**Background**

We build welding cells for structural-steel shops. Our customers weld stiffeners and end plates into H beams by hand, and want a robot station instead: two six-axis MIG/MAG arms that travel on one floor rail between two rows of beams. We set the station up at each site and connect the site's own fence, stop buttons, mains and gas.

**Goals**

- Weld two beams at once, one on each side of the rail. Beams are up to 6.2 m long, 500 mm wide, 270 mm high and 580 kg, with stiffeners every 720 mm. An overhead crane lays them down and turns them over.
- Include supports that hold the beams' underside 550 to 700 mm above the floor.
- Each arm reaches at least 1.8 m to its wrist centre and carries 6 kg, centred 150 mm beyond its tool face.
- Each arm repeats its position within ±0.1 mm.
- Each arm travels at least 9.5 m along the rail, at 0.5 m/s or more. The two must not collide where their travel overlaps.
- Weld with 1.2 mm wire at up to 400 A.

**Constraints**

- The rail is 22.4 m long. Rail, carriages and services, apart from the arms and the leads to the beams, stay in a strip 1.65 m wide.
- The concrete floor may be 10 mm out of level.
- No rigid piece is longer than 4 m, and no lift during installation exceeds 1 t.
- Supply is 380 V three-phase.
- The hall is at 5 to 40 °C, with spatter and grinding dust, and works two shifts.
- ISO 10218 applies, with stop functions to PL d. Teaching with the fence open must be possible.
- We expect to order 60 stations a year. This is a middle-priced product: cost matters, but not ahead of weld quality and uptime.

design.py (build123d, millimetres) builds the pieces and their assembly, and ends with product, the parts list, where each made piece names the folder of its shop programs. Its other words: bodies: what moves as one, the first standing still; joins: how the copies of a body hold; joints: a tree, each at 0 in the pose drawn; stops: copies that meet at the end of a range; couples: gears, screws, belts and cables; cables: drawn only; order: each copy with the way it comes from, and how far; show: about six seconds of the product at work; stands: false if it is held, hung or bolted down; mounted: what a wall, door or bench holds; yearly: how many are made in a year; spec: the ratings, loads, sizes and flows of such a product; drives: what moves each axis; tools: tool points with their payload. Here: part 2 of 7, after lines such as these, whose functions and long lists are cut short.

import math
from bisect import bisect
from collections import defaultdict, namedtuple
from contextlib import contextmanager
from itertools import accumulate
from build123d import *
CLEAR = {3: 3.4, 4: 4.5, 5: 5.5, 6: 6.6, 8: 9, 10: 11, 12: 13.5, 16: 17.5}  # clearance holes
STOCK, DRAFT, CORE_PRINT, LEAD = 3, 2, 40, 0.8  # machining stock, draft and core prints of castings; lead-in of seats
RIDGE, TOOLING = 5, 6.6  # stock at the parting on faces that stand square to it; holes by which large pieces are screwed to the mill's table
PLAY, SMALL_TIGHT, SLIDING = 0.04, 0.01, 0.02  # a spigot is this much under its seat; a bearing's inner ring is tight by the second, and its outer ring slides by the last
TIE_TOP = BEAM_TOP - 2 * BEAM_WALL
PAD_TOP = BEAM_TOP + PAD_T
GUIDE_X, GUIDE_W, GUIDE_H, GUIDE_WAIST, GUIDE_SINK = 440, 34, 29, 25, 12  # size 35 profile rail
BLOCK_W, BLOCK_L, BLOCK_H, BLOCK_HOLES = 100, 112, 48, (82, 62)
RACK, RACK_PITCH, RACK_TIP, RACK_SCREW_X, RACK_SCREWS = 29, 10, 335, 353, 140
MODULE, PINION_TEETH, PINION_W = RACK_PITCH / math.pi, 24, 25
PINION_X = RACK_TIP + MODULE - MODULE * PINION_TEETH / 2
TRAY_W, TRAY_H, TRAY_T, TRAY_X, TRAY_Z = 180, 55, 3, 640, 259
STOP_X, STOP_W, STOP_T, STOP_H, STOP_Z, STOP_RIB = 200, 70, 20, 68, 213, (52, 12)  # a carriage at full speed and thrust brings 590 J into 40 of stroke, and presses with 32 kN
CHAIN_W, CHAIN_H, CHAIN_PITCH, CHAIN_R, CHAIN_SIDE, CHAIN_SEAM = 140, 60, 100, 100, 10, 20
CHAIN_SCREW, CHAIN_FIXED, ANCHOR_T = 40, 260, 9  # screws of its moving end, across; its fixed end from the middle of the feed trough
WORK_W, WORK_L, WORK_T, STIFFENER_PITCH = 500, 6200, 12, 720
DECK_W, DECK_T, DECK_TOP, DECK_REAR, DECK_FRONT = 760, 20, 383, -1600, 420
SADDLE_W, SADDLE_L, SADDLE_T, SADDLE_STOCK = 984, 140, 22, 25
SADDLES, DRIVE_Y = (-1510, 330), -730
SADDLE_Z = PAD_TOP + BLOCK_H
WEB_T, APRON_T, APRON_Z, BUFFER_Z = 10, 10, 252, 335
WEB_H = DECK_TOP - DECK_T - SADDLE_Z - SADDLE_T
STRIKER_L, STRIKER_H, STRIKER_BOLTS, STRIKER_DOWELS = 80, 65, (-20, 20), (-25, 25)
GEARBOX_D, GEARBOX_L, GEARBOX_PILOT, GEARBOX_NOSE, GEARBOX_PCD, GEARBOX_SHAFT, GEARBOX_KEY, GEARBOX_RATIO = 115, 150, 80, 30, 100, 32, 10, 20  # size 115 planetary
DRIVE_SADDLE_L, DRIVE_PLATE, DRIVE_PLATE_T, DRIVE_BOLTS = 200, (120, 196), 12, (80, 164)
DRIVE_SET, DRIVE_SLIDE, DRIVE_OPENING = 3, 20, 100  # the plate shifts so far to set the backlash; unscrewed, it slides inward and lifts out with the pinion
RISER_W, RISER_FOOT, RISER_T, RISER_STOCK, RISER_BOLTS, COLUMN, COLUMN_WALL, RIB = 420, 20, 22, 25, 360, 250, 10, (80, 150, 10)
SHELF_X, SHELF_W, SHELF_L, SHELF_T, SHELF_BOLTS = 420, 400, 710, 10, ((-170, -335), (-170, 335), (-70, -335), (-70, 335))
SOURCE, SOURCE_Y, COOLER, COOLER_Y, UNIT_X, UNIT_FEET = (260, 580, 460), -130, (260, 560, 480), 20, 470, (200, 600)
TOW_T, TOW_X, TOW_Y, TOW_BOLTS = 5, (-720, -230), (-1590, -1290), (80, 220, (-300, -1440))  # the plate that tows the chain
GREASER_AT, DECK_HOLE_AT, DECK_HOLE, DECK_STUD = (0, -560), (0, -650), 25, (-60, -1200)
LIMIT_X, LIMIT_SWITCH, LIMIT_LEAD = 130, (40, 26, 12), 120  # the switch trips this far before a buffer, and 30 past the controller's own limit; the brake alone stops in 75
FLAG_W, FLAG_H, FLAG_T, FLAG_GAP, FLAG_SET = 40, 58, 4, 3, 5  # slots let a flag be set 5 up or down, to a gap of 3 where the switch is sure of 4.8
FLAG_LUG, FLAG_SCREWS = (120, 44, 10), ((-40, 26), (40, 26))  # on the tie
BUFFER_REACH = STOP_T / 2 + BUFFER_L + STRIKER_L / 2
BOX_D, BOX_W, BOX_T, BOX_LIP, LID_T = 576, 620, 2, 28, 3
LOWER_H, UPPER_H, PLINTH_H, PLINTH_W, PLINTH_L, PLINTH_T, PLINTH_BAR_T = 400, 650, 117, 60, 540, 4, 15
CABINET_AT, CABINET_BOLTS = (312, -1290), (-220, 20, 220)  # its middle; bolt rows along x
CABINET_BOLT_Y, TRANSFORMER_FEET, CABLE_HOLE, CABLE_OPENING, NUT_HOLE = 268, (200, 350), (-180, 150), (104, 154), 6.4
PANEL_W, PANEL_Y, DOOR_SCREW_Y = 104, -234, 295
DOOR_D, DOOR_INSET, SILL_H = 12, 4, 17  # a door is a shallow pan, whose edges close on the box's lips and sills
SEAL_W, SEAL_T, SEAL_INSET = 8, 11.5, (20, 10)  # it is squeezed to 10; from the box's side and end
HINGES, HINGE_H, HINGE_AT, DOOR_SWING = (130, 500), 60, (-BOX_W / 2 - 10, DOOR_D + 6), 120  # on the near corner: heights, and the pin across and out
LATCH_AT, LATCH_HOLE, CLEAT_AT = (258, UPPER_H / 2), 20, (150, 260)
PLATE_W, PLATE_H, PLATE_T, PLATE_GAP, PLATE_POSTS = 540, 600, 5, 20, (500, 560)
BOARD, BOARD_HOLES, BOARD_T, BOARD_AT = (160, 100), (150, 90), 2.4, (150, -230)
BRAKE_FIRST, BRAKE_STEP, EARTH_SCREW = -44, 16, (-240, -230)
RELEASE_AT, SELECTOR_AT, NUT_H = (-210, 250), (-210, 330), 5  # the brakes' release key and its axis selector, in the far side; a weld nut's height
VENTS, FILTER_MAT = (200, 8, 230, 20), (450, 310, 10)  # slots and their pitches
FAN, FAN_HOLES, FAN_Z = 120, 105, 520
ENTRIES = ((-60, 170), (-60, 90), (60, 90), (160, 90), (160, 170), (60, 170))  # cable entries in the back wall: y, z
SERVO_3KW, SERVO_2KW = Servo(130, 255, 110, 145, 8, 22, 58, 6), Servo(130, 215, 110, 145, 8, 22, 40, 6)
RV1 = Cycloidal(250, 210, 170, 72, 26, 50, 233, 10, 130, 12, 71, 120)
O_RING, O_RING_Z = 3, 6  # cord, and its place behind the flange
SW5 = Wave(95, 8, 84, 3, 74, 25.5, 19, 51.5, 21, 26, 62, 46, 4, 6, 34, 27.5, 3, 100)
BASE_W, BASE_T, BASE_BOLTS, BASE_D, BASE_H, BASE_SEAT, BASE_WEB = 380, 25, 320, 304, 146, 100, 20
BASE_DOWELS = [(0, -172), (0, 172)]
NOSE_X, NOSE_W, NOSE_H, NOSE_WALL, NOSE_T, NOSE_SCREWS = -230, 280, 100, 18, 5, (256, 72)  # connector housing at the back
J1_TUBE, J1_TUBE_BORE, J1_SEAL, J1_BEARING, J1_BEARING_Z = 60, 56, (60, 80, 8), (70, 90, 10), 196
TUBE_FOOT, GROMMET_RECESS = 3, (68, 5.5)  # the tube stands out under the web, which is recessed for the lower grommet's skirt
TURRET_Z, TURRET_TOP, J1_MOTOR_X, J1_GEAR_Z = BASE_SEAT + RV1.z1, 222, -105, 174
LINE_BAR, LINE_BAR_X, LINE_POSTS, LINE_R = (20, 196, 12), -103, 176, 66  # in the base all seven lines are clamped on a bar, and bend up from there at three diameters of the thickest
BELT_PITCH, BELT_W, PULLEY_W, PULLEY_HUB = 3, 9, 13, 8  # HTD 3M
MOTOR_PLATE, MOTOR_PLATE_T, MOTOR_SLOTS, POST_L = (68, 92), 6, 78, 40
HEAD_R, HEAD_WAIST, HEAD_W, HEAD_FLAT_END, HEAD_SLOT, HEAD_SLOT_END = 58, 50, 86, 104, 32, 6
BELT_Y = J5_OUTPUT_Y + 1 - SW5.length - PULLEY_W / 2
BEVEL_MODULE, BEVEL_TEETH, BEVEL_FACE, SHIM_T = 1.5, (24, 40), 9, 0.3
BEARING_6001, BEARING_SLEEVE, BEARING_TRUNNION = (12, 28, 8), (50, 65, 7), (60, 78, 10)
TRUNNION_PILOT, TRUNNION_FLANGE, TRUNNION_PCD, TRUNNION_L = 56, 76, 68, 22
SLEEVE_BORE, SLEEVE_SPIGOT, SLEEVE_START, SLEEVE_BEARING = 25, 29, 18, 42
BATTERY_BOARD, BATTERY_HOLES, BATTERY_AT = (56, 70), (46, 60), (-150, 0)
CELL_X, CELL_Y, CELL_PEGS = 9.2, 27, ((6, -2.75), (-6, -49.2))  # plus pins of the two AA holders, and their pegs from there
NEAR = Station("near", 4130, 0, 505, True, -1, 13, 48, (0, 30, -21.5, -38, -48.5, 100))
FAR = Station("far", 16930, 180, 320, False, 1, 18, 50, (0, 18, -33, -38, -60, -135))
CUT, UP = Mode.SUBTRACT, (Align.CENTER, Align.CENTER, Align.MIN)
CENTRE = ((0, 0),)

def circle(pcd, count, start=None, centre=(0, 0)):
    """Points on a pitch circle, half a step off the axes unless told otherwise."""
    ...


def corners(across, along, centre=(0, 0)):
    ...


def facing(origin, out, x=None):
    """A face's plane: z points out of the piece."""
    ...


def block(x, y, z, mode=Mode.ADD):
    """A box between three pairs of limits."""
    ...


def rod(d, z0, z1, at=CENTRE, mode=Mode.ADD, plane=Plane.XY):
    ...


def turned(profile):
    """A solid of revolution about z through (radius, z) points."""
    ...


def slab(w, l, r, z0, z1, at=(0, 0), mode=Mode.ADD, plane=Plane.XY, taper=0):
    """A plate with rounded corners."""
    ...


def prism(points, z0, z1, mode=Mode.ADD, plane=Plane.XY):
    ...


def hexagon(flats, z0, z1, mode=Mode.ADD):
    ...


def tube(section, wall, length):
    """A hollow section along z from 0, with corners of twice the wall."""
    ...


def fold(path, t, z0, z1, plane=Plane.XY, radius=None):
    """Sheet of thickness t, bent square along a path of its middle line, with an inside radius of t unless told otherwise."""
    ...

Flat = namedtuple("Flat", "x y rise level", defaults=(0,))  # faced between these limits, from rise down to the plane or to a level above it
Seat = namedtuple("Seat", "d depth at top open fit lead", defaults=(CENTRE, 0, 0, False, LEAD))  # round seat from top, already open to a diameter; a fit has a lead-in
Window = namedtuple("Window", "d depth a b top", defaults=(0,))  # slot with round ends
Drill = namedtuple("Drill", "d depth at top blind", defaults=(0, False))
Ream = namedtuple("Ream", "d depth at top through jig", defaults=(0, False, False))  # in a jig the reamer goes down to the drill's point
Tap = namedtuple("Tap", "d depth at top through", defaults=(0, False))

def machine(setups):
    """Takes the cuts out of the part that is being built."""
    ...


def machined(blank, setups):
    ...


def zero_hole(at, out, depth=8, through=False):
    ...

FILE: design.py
def work_beam(height):
    """A welded H beam on its side, along y from its drilled end plate."""
    half = WORK_W / 2
    with BuildPart() as beam:
        block((-half, half), (0, WORK_L), (0, height))
        walls = [0, *range(STIFFENER_PITCH + 80, WORK_L - WORK_T, STIFFENER_PITCH), WORK_L - WORK_T]
        for near, far in zip(walls, walls[1:]):
            block((WORK_T - half, half - WORK_T), (near + WORK_T, far), (height / 2 + 4, height), CUT)
        block((WORK_T - half, half - WORK_T), (WORK_T, WORK_L - WORK_T), (0, height / 2 - 4), CUT)
        rod(22, -WORK_T, 0, corners(105, 0.42 * height, (85, height / 2)), CUT, Plane.XZ)
    return beam.part


# ================================================================ carriage
BLOCK_BOLTS = [p for side in (-1, 1) for p in corners(*BLOCK_HOLES, (side * GUIDE_X, 0))]
SADDLE_UNDER, SADDLE_RISE = facing((0, 0, 0), (0, 0, -1)), SADDLE_STOCK - SADDLE_T  # this face is milled after welding
SADDLE_CUTS = [(SADDLE_UNDER, [Flat((-SADDLE_W / 2, SADDLE_W / 2), (-SADDLE_L / 2 - 2, SADDLE_L / 2 + 2), SADDLE_RISE), Drill(CLEAR[10], SADDLE_T, BLOCK_BOLTS)])]
# The drive saddle has seats for the blocks and for striker and switch, and a place for the drive on each side, so that one deck serves both carriages.
DRIVE_SEATS = (-SADDLE_W / 2 - 2, BLOCK_W / 2 + 5 - GUIDE_X), (LIMIT_X - 25, STOP_X + STOP_W / 2 + 5), (GUIDE_X - BLOCK_W / 2 - 5, SADDLE_W / 2 + 2)
DRIVE_SADDLE_TOOLING = [(SADDLE_UNDER, [Drill(TOOLING, SADDLE_T, corners(2 * PINION_X, DRIVE_BOLTS[1]), -SADDLE_RISE)])]
DRIVE_SADDLE_CUTS = [(SADDLE_UNDER, [*[Flat(x, (-DRIVE_SADDLE_L / 2, DRIVE_SADDLE_L / 2), SADDLE_RISE) for x in DRIVE_SEATS], Drill(CLEAR[10], SADDLE_T, BLOCK_BOLTS),
                                     Tap(10, SADDLE_T, [p for side in (-1, 1) for p in corners(*DRIVE_BOLTS, (side * PINION_X, 0))], -SADDLE_RISE, True),
                                     Tap(10, SADDLE_T, [(STOP_X + x, 0) for x in STRIKER_BOLTS], through=True), Ream(12, SADDLE_T, [(STOP_X, y) for y in STRIKER_DOWELS], through=True),
                                     Tap(4, 10, [(LIMIT_X + x, 0) for x in (-15, 15)])])]


def drive_openings(w, l, z0, z1, y=0):
    for side in (-1, 1):
        slab(w + DRIVE_SLIDE, l, 12, z0, z1, (side * (PINION_X - DRIVE_SLIDE / 2), y), CUT)


def saddle_blank(drive):
    with BuildPart() as plate:
        slab(SADDLE_W, DRIVE_SADDLE_L if drive else SADDLE_L, 10, SADDLE_T - SADDLE_STOCK, SADDLE_T)
        if drive:
            drive_openings(DRIVE_OPENING, DRIVE_OPENING, -SADDLE_STOCK, SADDLE_T)
    return plate.part


def make_saddle():
    return machined(saddle_blank(False), SADDLE_CUTS)


def make_drive_saddle():
    return machined(saddle_blank(True), DRIVE_SADDLE_TOOLING + DRIVE_SADDLE_CUTS)


DRIVE_PLATE_CUTS = [(Plane.XY.offset(DRIVE_PLATE_T), [Seat(GEARBOX_PILOT, DRIVE_PLATE_T, open=GEARBOX_PILOT - 6, fit=True), Drill(CLEAR[8], DRIVE_PLATE_T, circle(GEARBOX_PCD, 4))])]


def drive_plate_blank():
    with BuildPart() as plate:
        with BuildSketch():
            RectangleRounded(*DRIVE_PLATE, 12)
            Circle(GEARBOX_PILOT / 2 - 3, mode=CUT)
            with Locations(*corners(*DRIVE_BOLTS)):
                SlotCenterToCenter(2 * DRIVE_SET, CLEAR[10], mode=CUT)
        extrude(amount=DRIVE_PLATE_T)
    return plate.part


def make_drive_plate():
    """Carries the gearbox, and is screwed on the drive saddle from above, through the deck's opening."""
    return machined(drive_plate_blank(), DRIVE_PLATE_CUTS)


def make_deck_web():
    with BuildPart() as web:
        slab(DECK_FRONT - DECK_REAR - 2 * APRON_T, WEB_H, 0, -WEB_T / 2, WEB_T / 2)
    return web.part


def make_apron():
    with BuildPart() as apron:
        slab(DECK_W, DECK_TOP - DECK_T - APRON_Z, 0, -APRON_T / 2, APRON_T / 2)
    return apron.part


APRON_CUTS = [(Plane.XY.offset(APRON_T / 2), [Tap(10, APRON_T, [(0, BUFFER_Z - (DECK_TOP - DECK_T + APRON_Z) / 2)], through=True)])]


def make_front_apron():
    """Carries the buffer that meets the other carriage's."""
    return machined(make_apron(), APRON_CUTS)


def shelf_bolts(side, y):
    return [(side * (SHELF_X + x), y + side * v) for x, v in SHELF_BOLTS]


def cabinet_bolts(rows=CABINET_BOLTS):
    return [(x, side * CABINET_BOLT_Y) for x in rows for side in (-1, 1)]


def on_deck(points):
    return [(x + CABINET_AT[0], y + CABINET_AT[1]) for x, y in points]


DECK_CUTS = [(Plane.XY.offset(DECK_T), [Tap(16, DECK_T, corners(RISER_BOLTS, RISER_BOLTS), through=True), Tap(10, DECK_T, shelf_bolts(1, SOURCE_Y) + shelf_bolts(-1, COOLER_Y), through=True),
                                        Tap(8, DECK_T, on_deck(cabinet_bolts(CABINET_BOLTS[:2])) + corners(*TOW_BOLTS), through=True),
                                        Tap(6, DECK_T, [(GREASER_AT[0] + x, GREASER_AT[1]) for x in (-55, 55)], through=True)])]


def make_deck():
    with BuildPart() as deck:
        slab(DECK_W, DECK_FRONT - DECK_REAR, 0, 0, DECK_T, (0, (DECK_FRONT + DECK_REAR) / 2))
        drive_openings(DRIVE_PLATE[0] + 2 * DRIVE_SET, DRIVE_PLATE[1] + 6, 0, DECK_T, DRIVE_Y)
        rod(DECK_HOLE, 0, DECK_T, [DECK_HOLE_AT], CUT)  # for the grease and switch lines
        machine(DECK_CUTS)
    return deck.part


STRIKER_CUTS = [(Plane.XY.offset(STRIKER_H), [Drill(CLEAR[10], STRIKER_H, [(x, 0) for x in STRIKER_BOLTS])]), (facing((0, 0, 0), (0, 0, -1)), [Ream(12, 15, [(0, y) for y in STRIKER_DOWELS], jig=True)])]


def make_striker():
    """A block under the drive saddle that runs between the buffers of the carriage's own two stops."""
    with BuildPart() as striker:
        Box(STOP_W, STRIKER_L, STRIKER_H, align=UP)
        machine(STRIKER_CUTS)
    return striker.part


def make_limit_switch():
    with BuildPart() as switch:
        slab(*LIMIT_SWITCH[:2], 3, -LIMIT_SWITCH[2], 0)
        rod(CLEAR[4], -LIMIT_SWITCH[2], 0, [(-15, 0), (15, 0)], CUT)
        rod(7.5, -LIMIT_SWITCH[2], -7, [(-15, 0), (15, 0)], CUT)
    return switch.part


FLAG_LUG_CUTS = [(Plane.XY, [Tap(8, FLAG_LUG[2], FLAG_SCREWS, through=True)])]


def make_flag_lug():
    """Stands on a tie, which is y = 0; the flag lies on its face, z = 0."""
    l, h, t = FLAG_LUG
    with BuildPart() as lug:
        slab(l, h, 0, -t, 0, (0, h / 2))
        machine(FLAG_LUG_CUTS)
    return lug.part


def make_limit_flag():
    """An angle, in the frame of its lug. The limit switch sees its top before a buffer is met, and stops the drives."""
    top, half = SADDLE_Z - LIMIT_SWITCH[2] - FLAG_GAP - TIE_TOP, BUFFER_REACH + LIMIT_LEAD
    with BuildPart() as flag:
        fold([(top - FLAG_H, FLAG_T / 2), (top - FLAG_T / 2, FLAG_T / 2), (top - FLAG_T / 2, FLAG_T - FLAG_W)], FLAG_T, -half, half, Plane.YZ)
        with BuildSketch():
            with Locations(*FLAG_SCREWS):
                SlotCenterToCenter(2 * FLAG_SET, CLEAR[8], rotation=90)
        extrude(amount=FLAG_T, mode=CUT)
    return flag.part


GEARBOX_CUTS = [(facing((0, 0, 0), (0, 0, -1)), [Tap(8, 16, circle(GEARBOX_PCD, 4))]), (Plane.XY.offset(GEARBOX_L), [Tap(8, 18, circle(SERVO_2KW.pcd, 4))])]
GEARBOX_Z = SADDLE_Z + SADDLE_T + DRIVE_PLATE_T
GEARBOX_REACH = GEARBOX_Z - PAD_TOP - 2
GEARBOX_TIP = [(facing((0, 0, -GEARBOX_REACH + 1), (0, 0, -1)), [Tap(8, 18, CENTRE)])]


def make_gearbox_case():
    with BuildPart() as case:
        rod(GEARBOX_PILOT - PLAY, -GEARBOX_NOSE, 0)
        rod(GEARBOX_D, 0, GEARBOX_L - 40)
        slab(SERVO_2KW.frame, SERVO_2KW.frame, 8, GEARBOX_L - 40, GEARBOX_L)
        add(turned([(0, -GEARBOX_NOSE), (GEARBOX_SHAFT / 2 + 0.1, -GEARBOX_NOSE), (GEARBOX_SHAFT / 2 + 0.1, 30), (42, 30), (42, 75), (20.1, 75), (20.1, GEARBOX_L - 7), (SERVO_2KW.pilot / 2, GEARBOX_L - 7), (SERVO_2KW.pilot / 2, GEARBOX_L), (0, GEARBOX_L)]), mode=CUT)
        machine(GEARBOX_CUTS)
    return case.part


def make_gearbox_output():
    with BuildPart() as output:
        rod(GEARBOX_SHAFT, 1 - GEARBOX_REACH, 30.1)
        rod(82, 30.1, 74.9)  # planet carrier
        block((0, GEARBOX_SHAFT / 2 + 3), (-GEARBOX_KEY / 2, GEARBOX_KEY / 2), (1 - GEARBOX_REACH, -GEARBOX_NOSE - 12))  # key
        machine(GEARBOX_TIP)
    return output.part


def keyed_bore(d, key, z0, z1):
    rod(d, z0, z1, mode=CUT)
    if key:
        block((0, d / 2 + key / 2 + 0.1), (-key / 2, key / 2), (z0, z1), CUT)


def make_gearbox_input():
    """The sun gear's shaft with its keyed hub; z = 0 is the motor's face."""
    with BuildPart() as hub:
        rod(40, 75.3 - GEARBOX_L, -12)
        keyed_bore(SERVO_2KW.shaft, SERVO_2KW.key, -SERVO_2KW.reach, -12)
    return hub.part


def make_pinion():
    pitch = MODULE * PINION_TEETH / 2
    base = pitch * math.cos(math.radians(20))
    involute = lambda r: math.tan(math.acos(base / r)) - math.acos(base / r) if r > base else 0
    flank = [(r, (RACK_PITCH / 4 - 0.1) / pitch + involute(pitch) - involute(r)) for r in (pitch - 1.25 * MODULE, base, pitch - 0.3 * MODULE, pitch + 0.35 * MODULE, pitch + MODULE)]
    tooth = [(r, -a) for r, a in flank] + flank[::-1]
    with BuildPart() as pinion:
        prism([(r * math.cos(a + 2 * math.pi * k / PINION_TEETH), r * math.sin(a + 2 * math.pi * k / PINION_TEETH)) for k in range(PINION_TEETH) for r, a in tooth], 0, PINION_W)
        rod(52, PINION_W, PINION_W + 12)
        keyed_bore(GEARBOX_SHAFT, GEARBOX_KEY, 1, PINION_W + 12)
        rod(44, -3, 0)
        rod(CLEAR[8], -3, 1, mode=CUT)
    return pinion.part


def make_greaser():
    with BuildPart() as greaser:
        slab(130, 90, 8, 0, 6)
        slab(90, 90, 8, 6, 80)
        add(turned([(0, 80), (42, 80), (42, 190), (34, 200), (0, 200)]))
        rod(CLEAR[6], 0, 6, [(-55, 0), (55, 0)], CUT)
    return greaser.part


RISER_FACE = Plane.XY.offset(RISER_T)
RISER_FOOT_CUTS = [(Plane.XY.offset(RISER_FOOT), [Drill(CLEAR[16], RISER_FOOT, corners(RISER_BOLTS, RISER_BOLTS))])]
RISER_TOOLING = [(RISER_FACE, [Drill(TOOLING, RISER_T, corners(BASE_BOLTS, RISER_W - 16), RISER_T - RISER_STOCK)])]
RISER_CUTS = [(RISER_FACE, [Flat((-RISER_W / 2, RISER_W / 2), (-BASE_W / 2 - 3, BASE_W / 2 + 3), RISER_STOCK - RISER_T), Ream(12, RISER_T, BASE_DOWELS, through=True)])]
RISER_THREADS = [(RISER_FACE, [Tap(16, RISER_T, corners(BASE_BOLTS, BASE_BOLTS), through=True)])]


def riser_blank(t):
    with BuildPart() as plate:
        slab(RISER_W, RISER_W, 20, 0, t)
        rod(120, 0, t, mode=CUT)
    return plate.part


def make_riser_foot():
    return machined(riser_blank(RISER_FOOT), RISER_FOOT_CUTS)


def make_riser_top():
    return machined(riser_blank(RISER_STOCK), RISER_TOOLING + RISER_CUTS + RISER_THREADS)


def make_tall_column():
    return tube((COLUMN, COLUMN), COLUMN_WALL, NEAR.riser - RISER_FOOT - RISER_T)


def make_low_column():
    return tube((COLUMN, COLUMN), COLUMN_WALL, FAR.riser - RISER_FOOT - RISER_T)


def make_riser_rib():
    with BuildPart() as rib:
        prism([(0, 0), (RIB[0], 0), (RIB[0], 15), (15, RIB[1]), (0, RIB[1])], -RIB[2] / 2, RIB[2] / 2)
    return rib.part


SHELF_CUTS = [(Plane.XY.offset(SHELF_T), [Tap(8, SHELF_T, corners(*UNIT_FEET, (UNIT_X - SHELF_X, 0)), through=True)])]


def make_shelf():
    with BuildPart() as shelf:
        slab(SHELF_W, SHELF_L, 20, 0, SHELF_T)
        rod(CLEAR[10], 0, SHELF_T, SHELF_BOLTS, CUT)
        machine(SHELF_CUTS)
    return shelf.part


CHAIN_Z = TRAY_Z + TRAY_T + CHAIN_H / 2 + 2 * CHAIN_R
TOW_RISE = CHAIN_Z - CHAIN_H / 2 - DECK_TOP
TOW_CUTS = [(Plane.XY.offset(TOW_RISE), [Tap(5, TOW_T, [(-CHAIN_SCREW, 0), (CHAIN_SCREW, 0)], through=True)])]


def make_tow_plate():
    with BuildPart() as plate:
        slab(TOW_X[1] - TOW_X[0], TOW_Y[1] - TOW_Y[0], 15, 0, TOW_T, (sum(TOW_X) / 2, sum(TOW_Y) / 2))
        rod(CLEAR[8], 0, TOW_T, corners(*TOW_BOLTS), CUT)
    return plate.part


def make_tow_bracket():
    """A step from the tow plate up to the chain's end, which is screwed on at x = y = 0."""
    with BuildPart() as bracket:
        fold([(-22, TOW_RISE - TOW_T / 2), (45, TOW_RISE - TOW_T / 2), (45, 1.5 * TOW_T), (100, 1.5 * TOW_T)], TOW_T, -60, 60, Plane.YZ)
        machine(TOW_CUTS)
    return bracket.part


def welder_case(size):
    """The wrapper of a power source or cooler, between its two end panels."""
    w, l, h = size
    with BuildPart() as case:
        slab(w, h - 10, 14, 30 - l / 2, l / 2 - 30, (0, h / 2 + 5), plane=Plane.XZ)
        slab(w - 4, h - 14, 12, 30 - l / 2, l / 2 - 30, (0, h / 2 + 5), CUT, Plane.XZ)
        with Locations(*[(side * w / 2, y, 70 + 16 * k) for side in (-1, 1) for y in (-150, 150) for k in range(4)]):
            Box(6, 120, 6, mode=CUT)  # louvres
    return case.part


WELDER_SOCKETS = [(x, z) for z in (70, 140) for x in (-64, 0, 64)]


def welder_frame(size):
    """Its chassis: end panels with fan guard and sockets, feet, handles and the works between."""
    w, l, h = size
    with BuildPart() as frame:
        block((-w / 2 + 12, w / 2 - 12), (-l / 2, l / 2), (0, 10))
        block((-w / 2 + 30, w / 2 - 30), (30 - l / 2, l / 2 - 30), (30, h - 120))
        for side in (-1, 1):
            end = facing((0, side * (l / 2 - 30), 0), (0, side, 0), (-side, 0, 0))
            slab(w, h - 10, 14, 0, 30, (0, h / 2 + 5), plane=end)
            with BuildSketch(end.offset(30), mode=Mode.PRIVATE) as guard:
                with Locations((0, h - 150)):
                    for r in (90, 66, 42):
                        Circle(r)
                        Circle(r - 14, mode=CUT)
            extrude(guard.sketch, amount=-6, mode=CUT)
            rod(34, 30, 42, WELDER_SOCKETS, plane=end)
            slab(170, 64, 26, 4, 28, (0, h + 20), plane=end)
            slab(126, 26, 10, 4, 28, (0, h + 15), CUT, end)
            block((-w / 2 + 12, w / 2 - 12), (side * l / 2, side * (UNIT_FEET[1] / 2 + 14)), (0, 4))
        rod(CLEAR[8], 0, 4, corners(*UNIT_FEET), CUT)
    return frame.part


# ================================================================ cabinet
def make_plinth_channel():
    mid = PLINTH_T / 2
    with BuildPart() as channel:
        fold([(30, mid), (mid - 30, mid), (mid - 30, PLINTH_H - mid), (30, PLINTH_H - mid)], PLINTH_T, -PLINTH_L / 2, PLINTH_L / 2, Plane.YZ)
        rod(CLEAR[8], 0, PLINTH_H, [(x, 0) for x in CABINET_BOLTS[:2]] + [(-x, 0) for x in CABINET_BOLTS[:2]], CUT)
    return channel.part


PLINTH_BAR_CUTS = [(Plane.XY.offset(PLINTH_BAR_T), [Drill(CLEAR[8], PLINTH_BAR_T, [(x, 0) for x in CABINET_BOLTS[:2]])])]


def make_plinth_bar():
    with BuildPart() as bar:
        slab(PLINTH_L, PLINTH_W, 4, 0, PLINTH_BAR_T)
        machine(PLINTH_BAR_CUTS)
    return bar.part


def door_screws(height):
    return corners(2 * DOOR_SCREW_Y, height - 100, (0, height / 2))


BACK, FRONT = facing((-BOX_D / 2, 0, 0), (-1, 0, 0), (0, -1, 0)), facing((BOX_D / 2, 0, 0), (1, 0, 0))
FAR_SIDE, NEAR_SIDE = facing((0, BOX_W / 2, 0), (0, 1, 0), (-1, 0, 0)), facing((0, -BOX_W / 2, 0), (0, -1, 0))
GRIP, GRIP_AT = (96, 56), (-10, 470)
HINGE_WALL_SCREWS, HINGE_DOOR_SCREWS = [(BOX_D / 2 - 18, z + v) for z in HINGES for v in (-18, 18)], [(-DOOR_SCREW_Y, z + v) for z in HINGES for v in (-8, 8)]


def lip_screws(height, side):
    return [p for p in door_screws(height) if p[0] * side > 0]


def cabinet_wall(height, side, openings):
    """The near side (-1) with the back, or the far side (1), between two lids; z = 0 is the lower lid's underside."""
    x, y = (BOX_D - BOX_T) / 2, side * (BOX_W - BOX_T) / 2
    with BuildPart() as wall:
        fold([(x, side * (BOX_W / 2 - BOX_LIP)), (x, y), (-x, y), (-x, BOX_W / 2 - BOX_LIP)], BOX_T, LID_T, height - LID_T)
        openings()
    return wall.part


def make_transformer_box():
    def openings():
        rod(32, -BOX_T, 0, ENTRIES, CUT, BACK)
        rod(NUT_HOLE, -BOX_T, 0, lip_screws(LOWER_H, -1), CUT, FRONT)
    return cabinet_wall(LOWER_H, -1, openings)


def make_vent_side():
    def openings():
        with BuildSketch(FAR_SIDE, mode=Mode.PRIVATE) as vents:
            with Locations((0, LOWER_H / 2)):
                with GridLocations(*VENTS[2:], 2, 15):
                    SlotOverall(*VENTS[:2])
        extrude(vents.sketch, amount=-BOX_T, mode=CUT)
        rod(NUT_HOLE, -BOX_T, 0, lip_screws(LOWER_H, 1), CUT, FRONT)
    return cabinet_wall(LOWER_H, 1, openings)


def make_filter_mat():
    with BuildPart() as mat:
        Box(*FILTER_MAT, align=UP)
    return mat.part


def make_controller_box():
    def openings():
        slab(*GRIP, 4, -BOX_T, 0, GRIP_AT, CUT, NEAR_SIDE)
        rod(NUT_HOLE, -BOX_T, 0, HINGE_WALL_SCREWS, CUT, NEAR_SIDE)
        rod(CLEAR[6], -BOX_T, 0, corners(*PLATE_POSTS, (0, UPPER_H / 2)), CUT, BACK)
    return cabinet_wall(UPPER_H, -1, openings)


def make_fan_side():
    def openings():
        rod(CLEAR[4], -BOX_T, 0, corners(FAN_HOLES, FAN_HOLES, (-100, FAN_Z)), CUT, FAR_SIDE)
        for k in range(-3, 4):
            slab(88, 8, 3.9, -BOX_T, 0, (-100, FAN_Z + 14 * k), CUT, FAR_SIDE)  # fan outlet
        rod(22.5, -BOX_T, 0, [RELEASE_AT, SELECTOR_AT], CUT, FAR_SIDE)
        rod(NUT_HOLE, -BOX_T, 0, RESISTOR_SCREWS, CUT, FAR_SIDE)
    return cabinet_wall(UPPER_H, 1, openings)


def make_box_floor():
    with BuildPart() as lid:
        slab(BOX_D, BOX_W, 2 * BOX_T, 0, LID_T)
        rod(CLEAR[8], 0, LID_T, cabinet_bolts() + corners(*TRANSFORMER_FEET), CUT)
        slab(*CABLE_OPENING, 20, 0, LID_T, CABLE_HOLE, CUT)  # cables and cooling air
    return lid.part


STOP_BOX_AT, PENDANT_AT, COIL_AT, COIL_R = (-140, 0), (110, 160), (115, -135), 194
STOP_BOX_SCREWS = [(STOP_BOX_AT[0] + x, STOP_BOX_AT[1]) for x in (-90, 90)]


def make_box_roof():
    with BuildPart() as lid:
        slab(BOX_D, BOX_W, 2 * BOX_T, 0, LID_T)
        rod(20, 0, LID_T, [STOP_BOX_AT], CUT)
        rod(NUT_HOLE, 0, LID_T, STOP_BOX_SCREWS, CUT)
    return lid.part


def make_sill():
    """Closes the box's front along its floor or roof, between the lips."""
    with BuildPart() as sill:
        slab(BOX_W - 2 * BOX_LIP, SILL_H, 0, -BOX_T, 0)
    return sill.part


def door(height, openings):
    """In the plane of the box's front: x across, y up, z out."""
    mid, half, low, high = DOOR_D - BOX_T / 2, BOX_W / 2 - DOOR_INSET, DOOR_INSET, height - DOOR_INSET
    with BuildPart() as panel:
        fold([(low + BOX_T / 2, 0), (low + BOX_T / 2, mid), (high - BOX_T / 2, mid), (high - BOX_T / 2, 0)], BOX_T, 3 * BOX_T - half, half - 3 * BOX_T, Plane.YZ)
        fold([(BOX_T / 2 - half, 0), (BOX_T / 2 - half, mid), (half - BOX_T / 2, mid), (half - BOX_T / 2, 0)], BOX_T, 3 * BOX_T - high, -low - 3 * BOX_T, Plane.XZ)
        openings()
    return panel.part


HANDLE, LOWER_HANDLE, UPPER_HANDLE = (28, 110), (-215, 190), (-100, 305)
PANEL_Z, MODE_Z, ISOLATOR_Z, LAMP_Z = UPPER_H / 2, 555, 480, 400
PANEL_SCREWS, PANEL_HOLES = [(PANEL_Y, PANEL_Z + side * 285) for side in (-1, 1)], [(PANEL_Y, z) for z in (MODE_Z, ISOLATOR_Z, LAMP_Z)]
DOOR_IN = DOOR_D - BOX_T


def make_lower_door():
    """A screwed cover, with nothing on it but a handle and its earth wire."""
    def openings():
        slab(*HANDLE, 4, DOOR_IN, DOOR_D, LOWER_HANDLE, CUT)
        rod(CLEAR[5], DOOR_IN, DOOR_D, door_screws(LOWER_H), CUT)
    return door(LOWER_H, openings)


def make_upper_door():
    def openings():
        slab(*HANDLE, 4, DOOR_IN, DOOR_D, UPPER_HANDLE, CUT)
        rod(22.5, DOOR_IN, DOOR_D, PANEL_HOLES, CUT)
        rod(NUT_HOLE, DOOR_IN, DOOR_D, PANEL_SCREWS, CUT)
        rod(CLEAR[5], DOOR_IN, DOOR_D, HINGE_DOOR_SCREWS, CUT)
        slab(LATCH_HOLE, LATCH_HOLE, 4, DOOR_IN, DOOR_D, LATCH_AT, CUT)
    return door(UPPER_H, openings)


def make_door_seal(height):
    w, h = BOX_W - 2 * SEAL_INSET[0], height - 2 * SEAL_INSET[1]
    with BuildPart() as seal:
        slab(w, h, 10, DOOR_IN - SEAL_T, DOOR_IN, (0, height / 2))
        slab(w - 2 * SEAL_W, h - 2 * SEAL_W, 2, DOOR_IN - SEAL_T, DOOR_IN, (0, height / 2), CUT)
    return seal.part


def sector(r0, r1, a0, a1, z0, z1, mode=Mode.ADD):
    """Part of a ring about z, between two angles."""
    with BuildSketch(Plane.XZ.rotated((0, 0, a0)), mode=Mode.PRIVATE) as cut:
        with Locations(((r0 + r1) / 2, (z0 + z1) / 2)):
            Rectangle(r1 - r0, z1 - z0)
    revolve(cut.sketch, Axis.Z, a1 - a0, mode=mode)


# A hinge stands along z about its pin; x is the way out of the box's front, and y the way across the door.
HINGE_WALL, HINGE_LEAF = -BOX_W / 2 - HINGE_AT[0], DOOR_D - HINGE_AT[1]
HINGE_CUTS = [(facing((HINGE_LEAF, 0, 0), (-1, 0, 0)), [Tap(5, -HINGE_LEAF, [(x - HINGE_AT[0], HINGES[0] - z) for x, z in HINGE_DOOR_SCREWS[:2]], through=True)])]

def make_hinge_bracket():
    """The half on the box's side, with the pin and the stop."""
    holes = [(x - BOX_D / 2 - HINGE_AT[1], z - HINGES[0]) for x, z in HINGE_WALL_SCREWS[:2]]
    with BuildPart() as bracket:
        block((holes[0][0] - 10, -8), (HINGE_WALL - 6, HINGE_WALL), (-HINGE_H / 2, HINGE_H / 2))
        sector(6.3, 9.5, 150, 450 - DOOR_SWING, -HINGE_H / 2, HINGE_H / 2)
        for side in (-1, 1):
            rod(16, side * (HINGE_H / 4 + 0.1), side * HINGE_H / 2)
        rod(6, -HINGE_H / 4 - 1, HINGE_H / 4 + 1)
        rod(CLEAR[5], -HINGE_WALL, 6 - HINGE_WALL, holes, CUT, Plane.XZ)
    return bracket.part


def make_hinge_leaf():
    with BuildPart() as leaf:
        rod(12, -HINGE_H / 4, HINGE_H / 4)
        block((HINGE_LEAF, 0), (0, 6 - DOOR_SCREW_Y - HINGE_AT[0]), (-HINGE_H / 4, HINGE_H / 4))
        Hole(3.05)
        machine(HINGE_CUTS)
    return leaf.part


# The latch snaps into the door, whose inner face is z = DOOR_IN; its cam turns behind the box's lip.
LATCH_CUTS = [(facing((0, 0, -BOX_T - 2.5), (0, 0, -1)), [Tap(5, 10, CENTRE)])]


def make_latch_housing():
    with BuildPart() as housing:
        add(turned([(0, DOOR_D), (15, DOOR_D), (15, DOOR_D + 2), (12, DOOR_D + 5), (0, DOOR_D + 5)]))
        slab(LATCH_HOLE, LATCH_HOLE, 4, 0.1 - BOX_T, DOOR_D)
        slab(LATCH_HOLE + 0.8, LATCH_HOLE - 9, 0, DOOR_IN - 1.5, DOOR_IN)
        rod(11.1, -BOX_T, DOOR_D + 5, mode=CUT)
        rod(17, DOOR_D + 1, DOOR_D + 5, mode=CUT)
        sector(5, 8.2, -20, 110, DOOR_D - 3, DOOR_D + 1, CUT)
    return housing.part


def make_latch_spindle():
    with BuildPart() as spindle:
        rod(11, -BOX_T, DOOR_D + 1.1)
        rod(16.8, DOOR_D + 1.1, DOOR_D + 2)
        slab(7, 7, 1, DOOR_D + 2, DOOR_D + 5)  # for the square key
        sector(5, 8, -20, 20, DOOR_D - 2.8, DOOR_D + 1.1)
        slab(8, 8, 0, -BOX_T - 2.5, -BOX_T)
        machine(LATCH_CUTS)
    return spindle.part


def make_latch_cam():
    """Its edges are ramps, which draw the door in against its seal."""
    with BuildPart() as cam:
        slab(50, 22, 5, -BOX_T - 3, -BOX_T, (15, 0))
        slab(8.1, 8.1, 0, -BOX_T - 3, -BOX_T, mode=CUT)
        for side in (-1, 1):
            prism([(side * 3, -BOX_T), (side * 11, -BOX_T - 2.2), (side * 11, -BOX_T)], 12, 40, CUT, Plane.YZ)
    return cam.part


def make_cable_cleat():
    """Grips the isolator's two cables before their loop to the door; z = 0 is the wall."""
    with BuildPart() as cleat:
        slab(60, 20, 2, 0, 2)
        block((-18, 18), (-10, 10), (2, 22))
        for x, d in ((-7, 16), (9, 12)):
            rod(d, -10, 10, [(x, 11)], CUT, Plane.XZ)
    return cleat.part


def make_fan_hood():
    """A louvred cover with a filter mat, over the fan's outlet; z = 0 is the wall."""
    with BuildPart() as hood:
        slab(FAN + 16, FAN + 16, 6, 0, 6)
        slab(96, FAN, 4, 6, 18)
        with Locations(*[(0, 14 * k, 18) for k in range(-3, 4)]):
            Box(84, 8, 8, mode=CUT)
        rod(CLEAR[4], 0, 6, corners(FAN_HOLES, FAN_HOLES), CUT)
    return hood.part


def make_switch_panel():
    with BuildPart() as panel:
        slab(PANEL_W, UPPER_H - 36, 3, 0, BOX_T, (PANEL_Y, PANEL_Z))
        rod(22.5, 0, BOX_T, PANEL_HOLES, CUT)
        rod(CLEAR[5], 0, BOX_T, PANEL_SCREWS, CUT)
    return panel.part


def make_recessed_grip(size):
    """A snap-in grip; z = 0 is the sheet's outer face."""
    with BuildPart() as grip:
        slab(size[0] + 12, size[1] + 12, 6, 0, 2.5)
        slab(*size, 4, -22, 0)
        slab(size[0] + 0.8, size[1] + 0.8, 4, -BOX_T - 1.5, -BOX_T)
        slab(size[0] - 4, size[1] - 4, 3, -20, 2.5, mode=CUT)
    return grip.part


def panel_thread(length=14, d=22):
    return [{"male": True, "d": d, "pitch": 1.5, "from": [0, 0, 0], "to": [0, 0, -length]}]


def make_isolator_plate():
    with BuildPart() as plate:
        slab(72, 72, 6, 0, 10)
        rod(22, -14, 0)
        rod(10, -14, 10, mode=CUT)
    return plate.part


def make_isolator_knob():
    with BuildPart() as knob:
        rod(52, 10, 20)
        slab(16, 60, 7, 20, 38)
        rod(10, -14, 10)
    return knob.part


def make_panel_body(size):
    """The part of a switch or lamp behind the panel, whose collar screws on its 22 mm neck; z = 0 is the panel's inner face."""
    with BuildPart() as works:
        slab(size[0], size[1], 4, -size[2], 0)
        rod(22, -12, 0, mode=CUT)
    return works.part


def make_lamp_lens():
    with BuildPart() as lens:
        add(turned([(0, -14), (11, -14), (11, 0), (15, 0), (15, 8), (10, 14), (0, 16)]))
    return lens.part


def make_switch_head(keyed):
    """The head of a 22 mm rotary switch, with its key or its knob."""
    with BuildPart() as switch:
        add(turned([(0, -14), (11, -14), (11, 0), (15, 0), (15, 8), (12, 11), (0, 11)]))
        if keyed:
            rod(17, 11, 14)
            slab(22, 20, 6, -1.2, 1.2, (0, 24), plane=Plane.YZ)
            rod(4, -1.2, 1.2, [(0, 29)], CUT, Plane.YZ)
        else:
            slab(6, 24, 2, 11, 26)
    return switch.part


def make_stop_box():
    with BuildPart() as box:
        slab(200, 80, 8, 0, 4)
        slab(160, 80, 8, 4, 66)
        rod(CLEAR[5], 0, 4, [(-90, 0), (90, 0)], CUT)
        rod(28, 66, 76, [(-50, 0), (0, 0)])  # start and hold
    return box.part


def make_stop_button():
    with BuildPart() as button:
        add(turned([(0, 0), (14, 0), (14, 12), (20, 14), (20, 22), (12, 27), (0, 28)]))
    return button.part


def make_pendant():
    with BuildPart() as pendant:
        slab(300, 180, 30, 0, 34)
        fillet(pendant.edges().group_by(Axis.Z)[-1], 8)
        slab(140, 130, 4, 32, 34, (-55, 0), CUT)
        with Locations((80, 0, 34)):
            with GridLocations(24, 26, 4, 5):
                Box(16, 18, 4)
        rod(22, 34, 46, [(-137, 0)])  # emergency stop
    return pendant.part


# Units on the mounting plate, seen from the door: width, height, depth, where their middles lie, and their columns of three sockets
Unit = namedtuple("Unit", "size places columns", defaults=(1,))
BIG_DRIVE = Unit((80, 190, 185), [(-205 + 92 * k, 165) for k in range(4)])
SMALL_DRIVE = Unit((42, 170, 150), [(140 + 50 * k, 165) for k in range(3)])
CONTROLLER = Unit((70, 170, 140), [(210, -60)], 3)
SUPPLY = Unit((60, 130, 115), [(125, -60)])
CONTACTOR = Unit((45, 85, 90), [(-215, -70), (-163, -70)])
RELAY = Unit((110, 100, 115), [(-78, -70)], 3)
BREAKER = Unit((54, 85, 75), [(64, -60)])
FILTER = Unit((70, 130, 80), [(-170, -212)])
CHOPPER = Unit((45, 150, 120), [(7, -60)])
MOTOR_STRIP = Unit((90, 50, 45), [(-80, -250)])
SIGNAL_STRIP = Unit((80, 50, 45), [(20, -250)])
UNITS = (BIG_DRIVE, SMALL_DRIVE, CONTROLLER, SUPPLY, CONTACTOR, RELAY, BREAKER, FILTER, CHOPPER, MOTOR_STRIP, SIGNAL_STRIP)
RESISTOR = Unit((60, 335, 30), [(-40, 255)])  # it stands off the far side on two weld nuts, under the fan
ENCODER_LEVEL, LINK_LEVEL = -1.55, 1.55  # a drive's sockets for its encoder and for the DC link, under and over the other three


def unit_screws(unit, at=(0, 0)):
    return [(at[0], at[1] + side * (unit.size[1] / 2 + 8)) for side in (-1, 1)]


RESISTOR_SCREWS = unit_screws(RESISTOR, *RESISTOR.places)
PLATE_CUTS = [(Plane.XY.offset(PLATE_T), [Tap(5, PLATE_T, [p for unit in UNITS for at in unit.places for p in unit_screws(unit, at)] + [EARTH_SCREW], through=True),
                                          Tap(3, PLATE_T, corners(*BOARD_HOLES, BOARD_AT), through=True)])]


def make_mounting_plate():
    with BuildPart() as plate:
        slab(PLATE_W, PLATE_H, 6, 0, PLATE_T)
        rod(CLEAR[6], 0, PLATE_T, corners(*PLATE_POSTS), CUT)
        machine(PLATE_CUTS)
    return plate.part


def make_plate_post():
    with BuildPart() as post:
        hexagon(10, 0, PLATE_GAP)
        Hole(3)
    return post.part


def make_unit(unit, fins=0):
    """A panel-mounting unit: two lugs, sockets on its face, and cooling fins on one side."""
    w, h, d = unit.size
    with BuildPart() as case:
        slab(w, h, 3, 0, d)
        slab(w - 16, h + 32, 3, 0, 3)
        rod(CLEAR[5], 0, 3, unit_screws(unit), CUT)
        for k in range(fins):
            block((w / 2 - 22, w / 2), (-h / 2, h / 2), (10 + 12 * k, 17 + 12 * k), CUT)
        with Locations((0, 0, d)):
            with GridLocations(w / unit.columns, h / 3.5, unit.columns, 3):
                Box(20, h / 5, 8, align=UP)
        for level in (ENCODER_LEVEL, LINK_LEVEL) if fins else ():
            slab(20, h / 14, 0, d, d + 8, (0, level * h / 3.5))
    return case.part


def board(size, holes):
    with BuildPart() as pcb:
        slab(*size, 3, 0, BOARD_T)
        rod(3.2, 0, BOARD_T, corners(*holes), CUT)
    return pcb.part


def make_brake_board():
    return board(BOARD, BOARD_HOLES)


def make_battery_board():
    with BuildPart() as pcb:
        add(board(BATTERY_BOARD, BATTERY_HOLES))
        rod(2.6, 0, BOARD_T, [(side * CELL_X + u, CELL_Y + v) for side in (-1, 1) for u, v in CELL_PEGS], CUT)
    return pcb.part


FAN_CUTS = [(facing((0, 0, 0), (0, 0, -1)), [Tap(4, 12, corners(FAN_HOLES, FAN_HOLES))])]


def make_fan():
    with BuildPart() as fan:
        slab(FAN, FAN, 6, 0, 38)
        rod(FAN - 6, 0, 38, mode=CUT)
        rod(46, 0, 36)
        with Locations((0, 0, 18)):
            with PolarLocations(38, 5):
                Box(36, 34, 1.5, rotation=(40, 0, 0))
        block((-FAN / 2, FAN / 2), (-3, 3), (0, 3))
        machine(FAN_CUTS)
    return fan.part


def make_transformer():
    with BuildPart() as transformer:
        slab(TRANSFORMER_FEET[0] + 30, TRANSFORMER_FEET[1] + 30, 4, 0, 4)
        block((-40, 40), (-150, 150), (4, 270))
        for y in (-102, 0, 102):
            slab(140, 92, 22, 60, 215, (0, y))  # coils
        block((-20, 20), (-110, 110), (270, 295))  # terminals
        rod(CLEAR[8], 0, 4, corners(*TRANSFORMER_FEET), CUT)
    return transformer.part


# ================================================================ bought drive units
def shaft_end(servo):
    return [(Plane.XY.offset(servo.reach), [Tap(6, 14, CENTRE)])] if servo.frame > 60 else []


def make_servo_case(servo):
    """Stator, brake coil and encoder cap; z = 0 is the flange's face and the shaft points up."""
    f, l, s = servo.frame, servo.length, servo.shaft / 2 + 0.1
    flange, cap, cut = 0.1 * f, -0.82 * l, 0.3 * f
    with BuildPart() as case:
        slab(f, f, 0.06 * f, -flange, 0)
        add(turned([(0, 0), (servo.pilot / 2 - PLAY / 2, 0), (servo.pilot / 2 - PLAY / 2, 0.04 * f - 0.5), (servo.pilot / 2 - 0.5, 0.04 * f), (0, 0.04 * f)]))
        prism([p for x, y in ((1, 1), (-1, 1), (-1, -1), (1, -1)) for p in [(x * f / 2, y * (f / 2 - cut)), (x * (f / 2 - cut), y * f / 2)][::x * y]], cap, -flange)
        add(turned([(0, cap), (0, -l), (0.34 * f, -l), (0.4 * f, 0.06 * f - l), (0.42 * f, cap)]))
        if f > 60:
            rod(32, f / 2 - 2, f / 2 + 24, [(0, -0.62 * l)], plane=Plane.YZ)  # power and brake plug
            rod(22, 0.3 * f, f / 2 + 14, [(0, -0.9 * l)], plane=Plane.YZ)  # encoder plug
        add(turned([(0, f), (s, f), (s, -0.12 * l), (0.26 * f, -0.12 * l), (0.26 * f, -0.6 * l), (s, -0.6 * l), (s, -0.68 * l), (0.32 * f, -0.68 * l), (0.32 * f, -0.74 * l),
                    (s, -0.74 * l), (s, -0.86 * l), (0.25 * f, -0.86 * l), (0.25 * f, -0.94 * l), (0, -0.94 * l)]), mode=CUT)
        rod(CLEAR[servo.screw], -flange, 0, circle(servo.pcd, 4), CUT)
    return case.part


def make_servo_rotor(servo):
    """Keyed shaft with magnet rotor, brake disc and encoder disc."""
    f, l, s = servo.frame, servo.length, servo.shaft / 2
    with BuildPart() as rotor:
        add(turned([(0, servo.reach), (0, -0.91 * l), (0.22 * f, -0.91 * l), (0.22 * f, -0.89 * l), (s, -0.89 * l), (s, -0.73 * l), (0.3 * f, -0.73 * l), (0.3 * f, -0.69 * l), (s, -0.69 * l),
                    (s, 0.1 - 0.6 * l), (0.25 * f, 0.1 - 0.6 * l), (0.25 * f, -0.1 - 0.12 * l), (s, -0.1 - 0.12 * l), (s, servo.reach - 0.5), (s - 0.5, servo.reach)]))
        block((0, s + servo.key * 0.4), (-servo.key / 2, servo.key / 2), (0.35 * servo.reach, servo.reach - 2))
        machine(shaft_end(servo))
    return rotor.part


def make_cycloidal_case(rv):
    """The pin ring; z = 0 is the output face."""
    body, bore = rv.body / 2 - PLAY / 2, rv.output / 2 + 0.1
    with BuildPart() as case:
        add(turned([(bore, 9), (body - 1, 9), (body, 10), (body, rv.z0), (rv.flange / 2, rv.z0), (rv.flange / 2, rv.z1), (body, rv.z1), (body, rv.length - 1), (body - 1, rv.length),
                    (bore, rv.length), (bore, rv.z1), (bore + 5, rv.z1), (bore + 5, rv.z0), (bore, rv.z0)]))
        rod(CLEAR[rv.screw], rv.z0, rv.z1, circle(rv.pcd, 8), CUT)
        add(turned([(r, rv.z1 + O_RING_Z + z) for r, z in corners(4.8, 4.2, (rv.body / 2, 0))]), mode=CUT)  # groove of the O-ring
    return case.part


def make_o_ring(rv):
    with BuildPart() as ring:
        Torus(rv.body / 2 - 2.4 + O_RING / 2, O_RING / 2)
    return ring.part


def carrier_cuts(rv):
    return [(facing((0, 0, 0), (0, 0, -1)), [Tap(rv.out_screw, 2 * rv.out_screw, circle(rv.out_pcd, 8))])]


def make_cycloidal_carrier(rv):
    """The output, with its cycloid discs and main bearings."""
    r = rv.output / 2 - PLAY / 2
    with BuildPart() as carrier:
        add(turned([(rv.bore / 2, 0), (r - 1, 0), (r, 1), (r, rv.z0 + 0.1), (r + 5, rv.z0 + 0.1), (r + 5, rv.z1 - 0.1), (r, rv.z1 - 0.1), (r, rv.length), (rv.bore / 2, rv.length)]))
        machine(carrier_cuts(rv))
    return carrier.part


def make_input_gear(servo, d, length):
    """Goes over the motor's shaft, whose face is z = 0, and is drawn on by a screw; its teeth aren't drawn."""
    with BuildPart() as gear:
        rod(d, 14, servo.reach + length)
        keyed_bore(servo.shaft, servo.key, 14, servo.reach)
        rod(CLEAR[6], servo.reach, servo.reach + length, mode=CUT)
    return gear.part


J1_INPUT_D, J1_GEAR_D = 40, -2 * J1_MOTOR_X - 40.4


def make_centre_gear():
    with BuildPart() as gear:
        add(turned([(31, -20), (RV1.bore / 2 - 0.1, -20), (RV1.bore / 2 - 0.1, 0.2), (45, 0.2), (45, 3), (J1_GEAR_D / 2, 3), (J1_GEAR_D / 2, 18), (37.5, 18), (37.5, 24), (35 + SMALL_TIGHT / 2, 24), (35 + SMALL_TIGHT / 2, 33.5), (34.5, 34), (31, 34)]))
    return gear.part


def wave_cuts(sw):
    return [(Plane.XY.offset(sw.out_z), [Tap(sw.out_screw, 2 * sw.out_screw, circle(sw.out_pcd, sw.out_count))])]


def wave_input_cuts(sw):
    return [(facing((0, 0, sw.out_z + 1 - sw.length), (0, 0, -1)), [Tap(sw.in_screw, 3 * sw.in_screw, circle(sw.in_pcd, 4))])]


def make_wave_case(sw):
    body = sw.body / 2 - PLAY / 2
    with BuildPart() as case:
        add(turned([(sw.shaft / 2 + 0.1, -sw.depth), (body - 0.8, -sw.depth), (body, 0.8 - sw.depth), (body, 0), (sw.flange / 2, 0), (sw.flange / 2, sw.thick), (body, sw.thick), (body, sw.out_z - 4),
                    (sw.output / 2 + 0.1, sw.out_z - 4), (sw.output / 2 + 0.1, 2), (sw.shaft / 2 + 0.1, 2)]))
        rod(CLEAR[sw.screw], 0, sw.thick, circle(sw.pcd, 6), CUT)  # six of twelve screws are drawn
    return case.part


def make_wave_output(sw):
    r = sw.output / 2 - PLAY / 2
    with BuildPart() as output:
        add(turned([(sw.shaft / 2 + 0.1, 2.1), (r, 2.1), (r, sw.out_z - 0.5), (r - 0.5, sw.out_z), (sw.shaft / 2 + 0.1, sw.out_z)]))
        if sw is SW5:
            rod(4.02, sw.out_z - 5, sw.out_z, circle(sw.out_pcd, 1, 90 - 180 / sw.out_count), CUT)  # for the head's dowel
        machine(wave_cuts(sw))
    return output.part


def make_wave_input(sw):
    low = sw.out_z + 1 - sw.length
    with BuildPart() as shaft:
        add(turned([(sw.bore / 2, low), (sw.input / 2, low), (sw.input / 2, -sw.depth - 0.2), (sw.shaft / 2, -sw.depth - 0.2), (sw.shaft / 2, sw.out_z - 3), (sw.bore / 2, sw.out_z - 3)]))
        machine(wave_input_cuts(sw))
    return shaft.part


def pitch_radius(teeth):
    return teeth * BELT_PITCH / (2 * math.pi)


def pulley_rim(teeth):
    """Teeth and flanges about z = 0, with a groove on +x."""
    tip = pitch_radius(teeth) - 0.4
    groove = ((tip, -1.1), (tip - 1.3, -0.8), (tip - 1.3, 0.8), (tip, 1.1))
    prism([(r * math.cos(a + u / tip), r * math.sin(a + u / tip)) for a in (2 * math.pi * k / teeth for k in range(teeth)) for r, u in groove], 1.2 - PULLEY_W / 2, PULLEY_W / 2 - 1.2)
    for side in (-1, 1):
        rod(2 * tip + 4.6, side * (PULLEY_W / 2 - 1.2), side * PULLEY_W / 2)


PULLEY_SET_SCREW = [(facing((0, 14, -PULLEY_W / 2 - PULLEY_HUB / 2), (0, 1, 0)), [Tap(4, 9, CENTRE, through=True)])]


def make_shaft_pulley(teeth, bore, key):
    with BuildPart() as pulley:
        pulley_rim(teeth)
        rod(28, -PULLEY_W / 2 - PULLEY_HUB, -PULLEY_W / 2)
        keyed_bore(bore, key, -PULLEY_W / 2 - PULLEY_HUB, PULLEY_W / 2)
        machine(PULLEY_SET_SCREW)
    return pulley.part


def make_input_pulley(teeth, sw):
    with BuildPart() as pulley:
        pulley_rim(teeth)
        rod(sw.bore, -PULLEY_W, PULLEY_W, mode=CUT)
        rod(CLEAR[sw.in_screw], -PULLEY_W, PULLEY_W, circle(sw.in_pcd, 4), CUT)
    return pulley.part


def belt_lean(stage):
    return math.asin((pitch_radius(stage.driven) - pitch_radius(stage.driver)) / stage.centres)


def belt_point(stage, s, h):
    """The point s along the belt from the top of the driven pulley, which is at the origin, and h outside its pitch line."""
    r1, r2, a = pitch_radius(stage.driven), pitch_radius(stage.driver), belt_lean(stage)
    run, wrap = stage.centres * math.cos(a), r2 * (math.pi - 2 * a)
    if s < run:
        return (r1 + h) * math.sin(a) + s * math.cos(a), (r1 + h) * math.cos(a) - s * math.sin(a)
    if s < run + wrap:
        t = math.pi / 2 - a - (s - run) / r2
        return stage.centres + (r2 + h) * math.cos(t), (r2 + h) * math.sin(t)
    if s < 2 * run + wrap:
        back = s - run - wrap
        return stage.centres + (r2 + h) * math.sin(a) - back * math.cos(a), -(r2 + h) * math.cos(a) - back * math.sin(a)
    t = a - math.pi / 2 - (s - 2 * run - wrap) / r1
    return (r1 + h) * math.cos(t), (r1 + h) * math.sin(t)


def pulley_turns(stage):
    """How the driven and the driving pulley stand so that their grooves take the belt's teeth."""
    top, run = 90 - math.degrees(belt_lean(stage)), stage.centres * math.cos(belt_lean(stage))
    return top + 180 / stage.driven, top - (BELT_PITCH / 2 - run % BELT_PITCH) / BELT_PITCH * 360 / stage.driver


def make_belt(stage):
    a, (r1, r2) = belt_lean(stage), (pitch_radius(n) + 0.8 for n in stage[:2])
    top1, top2 = (r1 * math.sin(a), r1 * math.cos(a)), (stage.centres + r2 * math.sin(a), r2 * math.cos(a))
    with BuildPart() as belt:
        with BuildSketch(Plane.XY.offset(-BELT_W / 2)):
            with BuildLine():
                Line(top1, top2)
                ThreePointArc(top2, (stage.centres + r2, 0), (top2[0], -top2[1]))
                Line((top2[0], -top2[1]), (top1[0], -top1[1]))
                ThreePointArc((top1[0], -top1[1]), (-r1, 0), top1)
            make_face()
            Polygon(*[belt_point(stage, (k + 0.5) * BELT_PITCH + u, h) for k in range(stage.teeth)[::-1] for u, h in ((1, -0.38), (0.55, -1.5), (-0.55, -1.5), (-1, -0.38))], align=None, mode=CUT)
        extrude(amount=BELT_W)
    return belt.part


def bevel_teeth(teeth, mate):
    """A bevel gear's toothed cone along z, with its apex at the origin and a tooth on +x."""
    cone, reach = math.atan2(teeth, mate), BEVEL_MODULE * math.hypot(teeth, mate) / 2
    small = 1 - BEVEL_FACE / reach
    spot = lambda h, k=1: (k * (reach * math.sin(cone) + h * math.cos(cone)), k * (reach * math.cos(cone) - h * math.sin(cone)))
    root, tip = spot(-1.3 * BEVEL_MODULE), spot(0.9 * BEVEL_MODULE)
    add(turned([(0, small * root[1]), (small * root[0], small * root[1]), root, (0, root[1])]))
    flank = [(spot(h * BEVEL_MODULE), w * BEVEL_MODULE) for h, w in ((-1.45, 1), (-0.4, 0.82), (0.2, 0.6), (0.9, 0.24))]
    faces = [Wire.make_polygon([(k * r, k * w * side, k * z) for side in (1, -1) for (r, z), w in flank[::side]]) for k in (1, small)]
    with PolarLocations(0, teeth):
        add(Solid.make_loft(faces, True))
    return root


BEVEL_SHANK_END, BEVEL_FLAT = -BELT_Y + PULLEY_W / 2, 5.2


def make_bevel_pinion():
    with BuildPart() as pinion:
        root = bevel_teeth(*BEVEL_TEETH)
        rod(17, root[1], HEAD_W / 2 - 5 - SHIM_T)
        rod(BEARING_6001[0] + SMALL_TIGHT, root[1], HEAD_W / 2 + TRUNNION_L)  # k5
        rod(BEARING_6001[0], root[1], BEVEL_SHANK_END)
        block((-6, 6), (BEVEL_FLAT, 7), (BEVEL_SHANK_END - PULLEY_W - PULLEY_HUB, BEVEL_SHANK_END - PULLEY_W), CUT)  # flat for the set screw
    return pinion.part


def make_shim():
    """Picked by its thickness to set the bevels' mesh."""
    with BuildPart() as shim:
        Cylinder(9, SHIM_T, align=UP)
        Hole(6.05)
    return shim.part


WHEEL_SET_SCREW = [(facing((0, 22, 29), (0, 1, 0)), [Tap(4, 8, CENTRE, through=True)])]


def make_bevel_wheel():
    with BuildPart() as wheel:
        root = bevel_teeth(*BEVEL_TEETH[::-1])
        rod(44, root[1], SLEEVE_BEARING - 6)
        rod(SLEEVE_BORE, 0, SLEEVE_BEARING, mode=CUT)
        rod(SLEEVE_SPIGOT, SLEEVE_START, SLEEVE_BEARING, mode=CUT)
        machine(WHEEL_SET_SCREW)
    return wheel.part


def make_bearing_ring(size, inner):
    """One ring of a ball bearing that stands on z = 0; the row of balls is drawn with the inner ring."""
    d, od, w = size
    mid, gap = (d + od) / 4, 0 if inner else 0.03
    split = [(mid + gap, 0), (mid + gap, 0.3 * w - gap), (mid + (od - d) / 10 + gap, 0.3 * w - gap), (mid + (od - d) / 10 + gap, 0.7 * w + gap), (mid + gap, 0.7 * w + gap), (mid + gap, w)]
    with BuildPart() as ring:
        add(turned([*split, (d / 2 if inner else od / 2, w), (d / 2 if inner else od / 2, 0)]))
    return ring.part


def make_shaft_seal(size):
    d, od, w = size
    t = w / 4
    with BuildPart() as seal:
        add(turned([(od / 2 + 0.04, 0), (od / 2 + 0.04, w), (d / 2 + t, w), (d / 2, 1.5 * t), (d / 2, t), (d / 2 + 1.5 * t, w - t), (od / 2 - t, w - t), (od / 2 - t, 0)]))
    return seal.part


# ================================================================ arm: base
BASE_POCKET, BASE_ROOF = BASE_SEAT + 6, BASE_SEAT - BASE_WEB
LINE_BAR_Z, LINE_POSTS_AT = BASE_ROOF - POST_L - LINE_BAR[2], [(LINE_BAR_X, side * LINE_POSTS / 2) for side in (-1, 1)]
NOSE = facing((NOSE_X, 0, 48), (-1, 0, 0), (0, -1, 0))
BASE_CUTS = [(facing((0, 0, 0), (0, 0, -1)), [Flat((NOSE_X - 10, BASE_W / 2 + 5), (-BASE_W / 2 - 5, BASE_W / 2 + 5), RIDGE), Seat(160, BASE_ROOF, top=BASE_ROOF - STOCK, open=50),
                                              Seat(GROMMET_RECESS[0], BASE_ROOF + GROMMET_RECESS[1], top=BASE_ROOF, open=50),
                                              Seat(88, BASE_ROOF, [BATTERY_AT], BASE_ROOF - STOCK), Tap(3, BASE_ROOF + 6, corners(*BATTERY_HOLES, BATTERY_AT), BASE_ROOF),
                                              Seat(24, BASE_ROOF, LINE_POSTS_AT, BASE_ROOF - STOCK), Tap(5, BASE_ROOF + 8, LINE_POSTS_AT, BASE_ROOF),
                                              Ream(12, BASE_T, BASE_DOWELS, through=True)]),
             (Plane.XY.offset(BASE_SEAT), [Seat(RV1.output, 0, top=BASE_SEAT - BASE_POCKET, open=50, fit=True), Seat(J1_TUBE, BASE_WEB, open=50, fit=True), Drill(CLEAR[12], BASE_WEB, circle(RV1.out_pcd, 8)),
                                           Seat(34, BASE_SEAT - BASE_T + 2, corners(BASE_BOLTS, BASE_BOLTS), top=BASE_SEAT - BASE_T),
                                           Drill(CLEAR[16], BASE_SEAT, corners(BASE_BOLTS, BASE_BOLTS), top=BASE_SEAT - BASE_T + 2)]),
             (NOSE, [Flat((-NOSE_W / 2 - 5, NOSE_W / 2 + 5), (-55, 58), 8), Window(64, 34, (-86, 0), (86, 0)), Tap(5, 10, corners(*NOSE_SCREWS))])]


BASE_TOOLING = [(Plane.XY.offset(BASE_POCKET), [Drill(TOOLING, BASE_POCKET - BASE_SEAT + BASE_WEB + STOCK, circle(230, 4))])]  # they drain the pocket too
BASE_ZERO = [zero_hole((0, -150, BASE_H - 12), (0, -1, 0))]
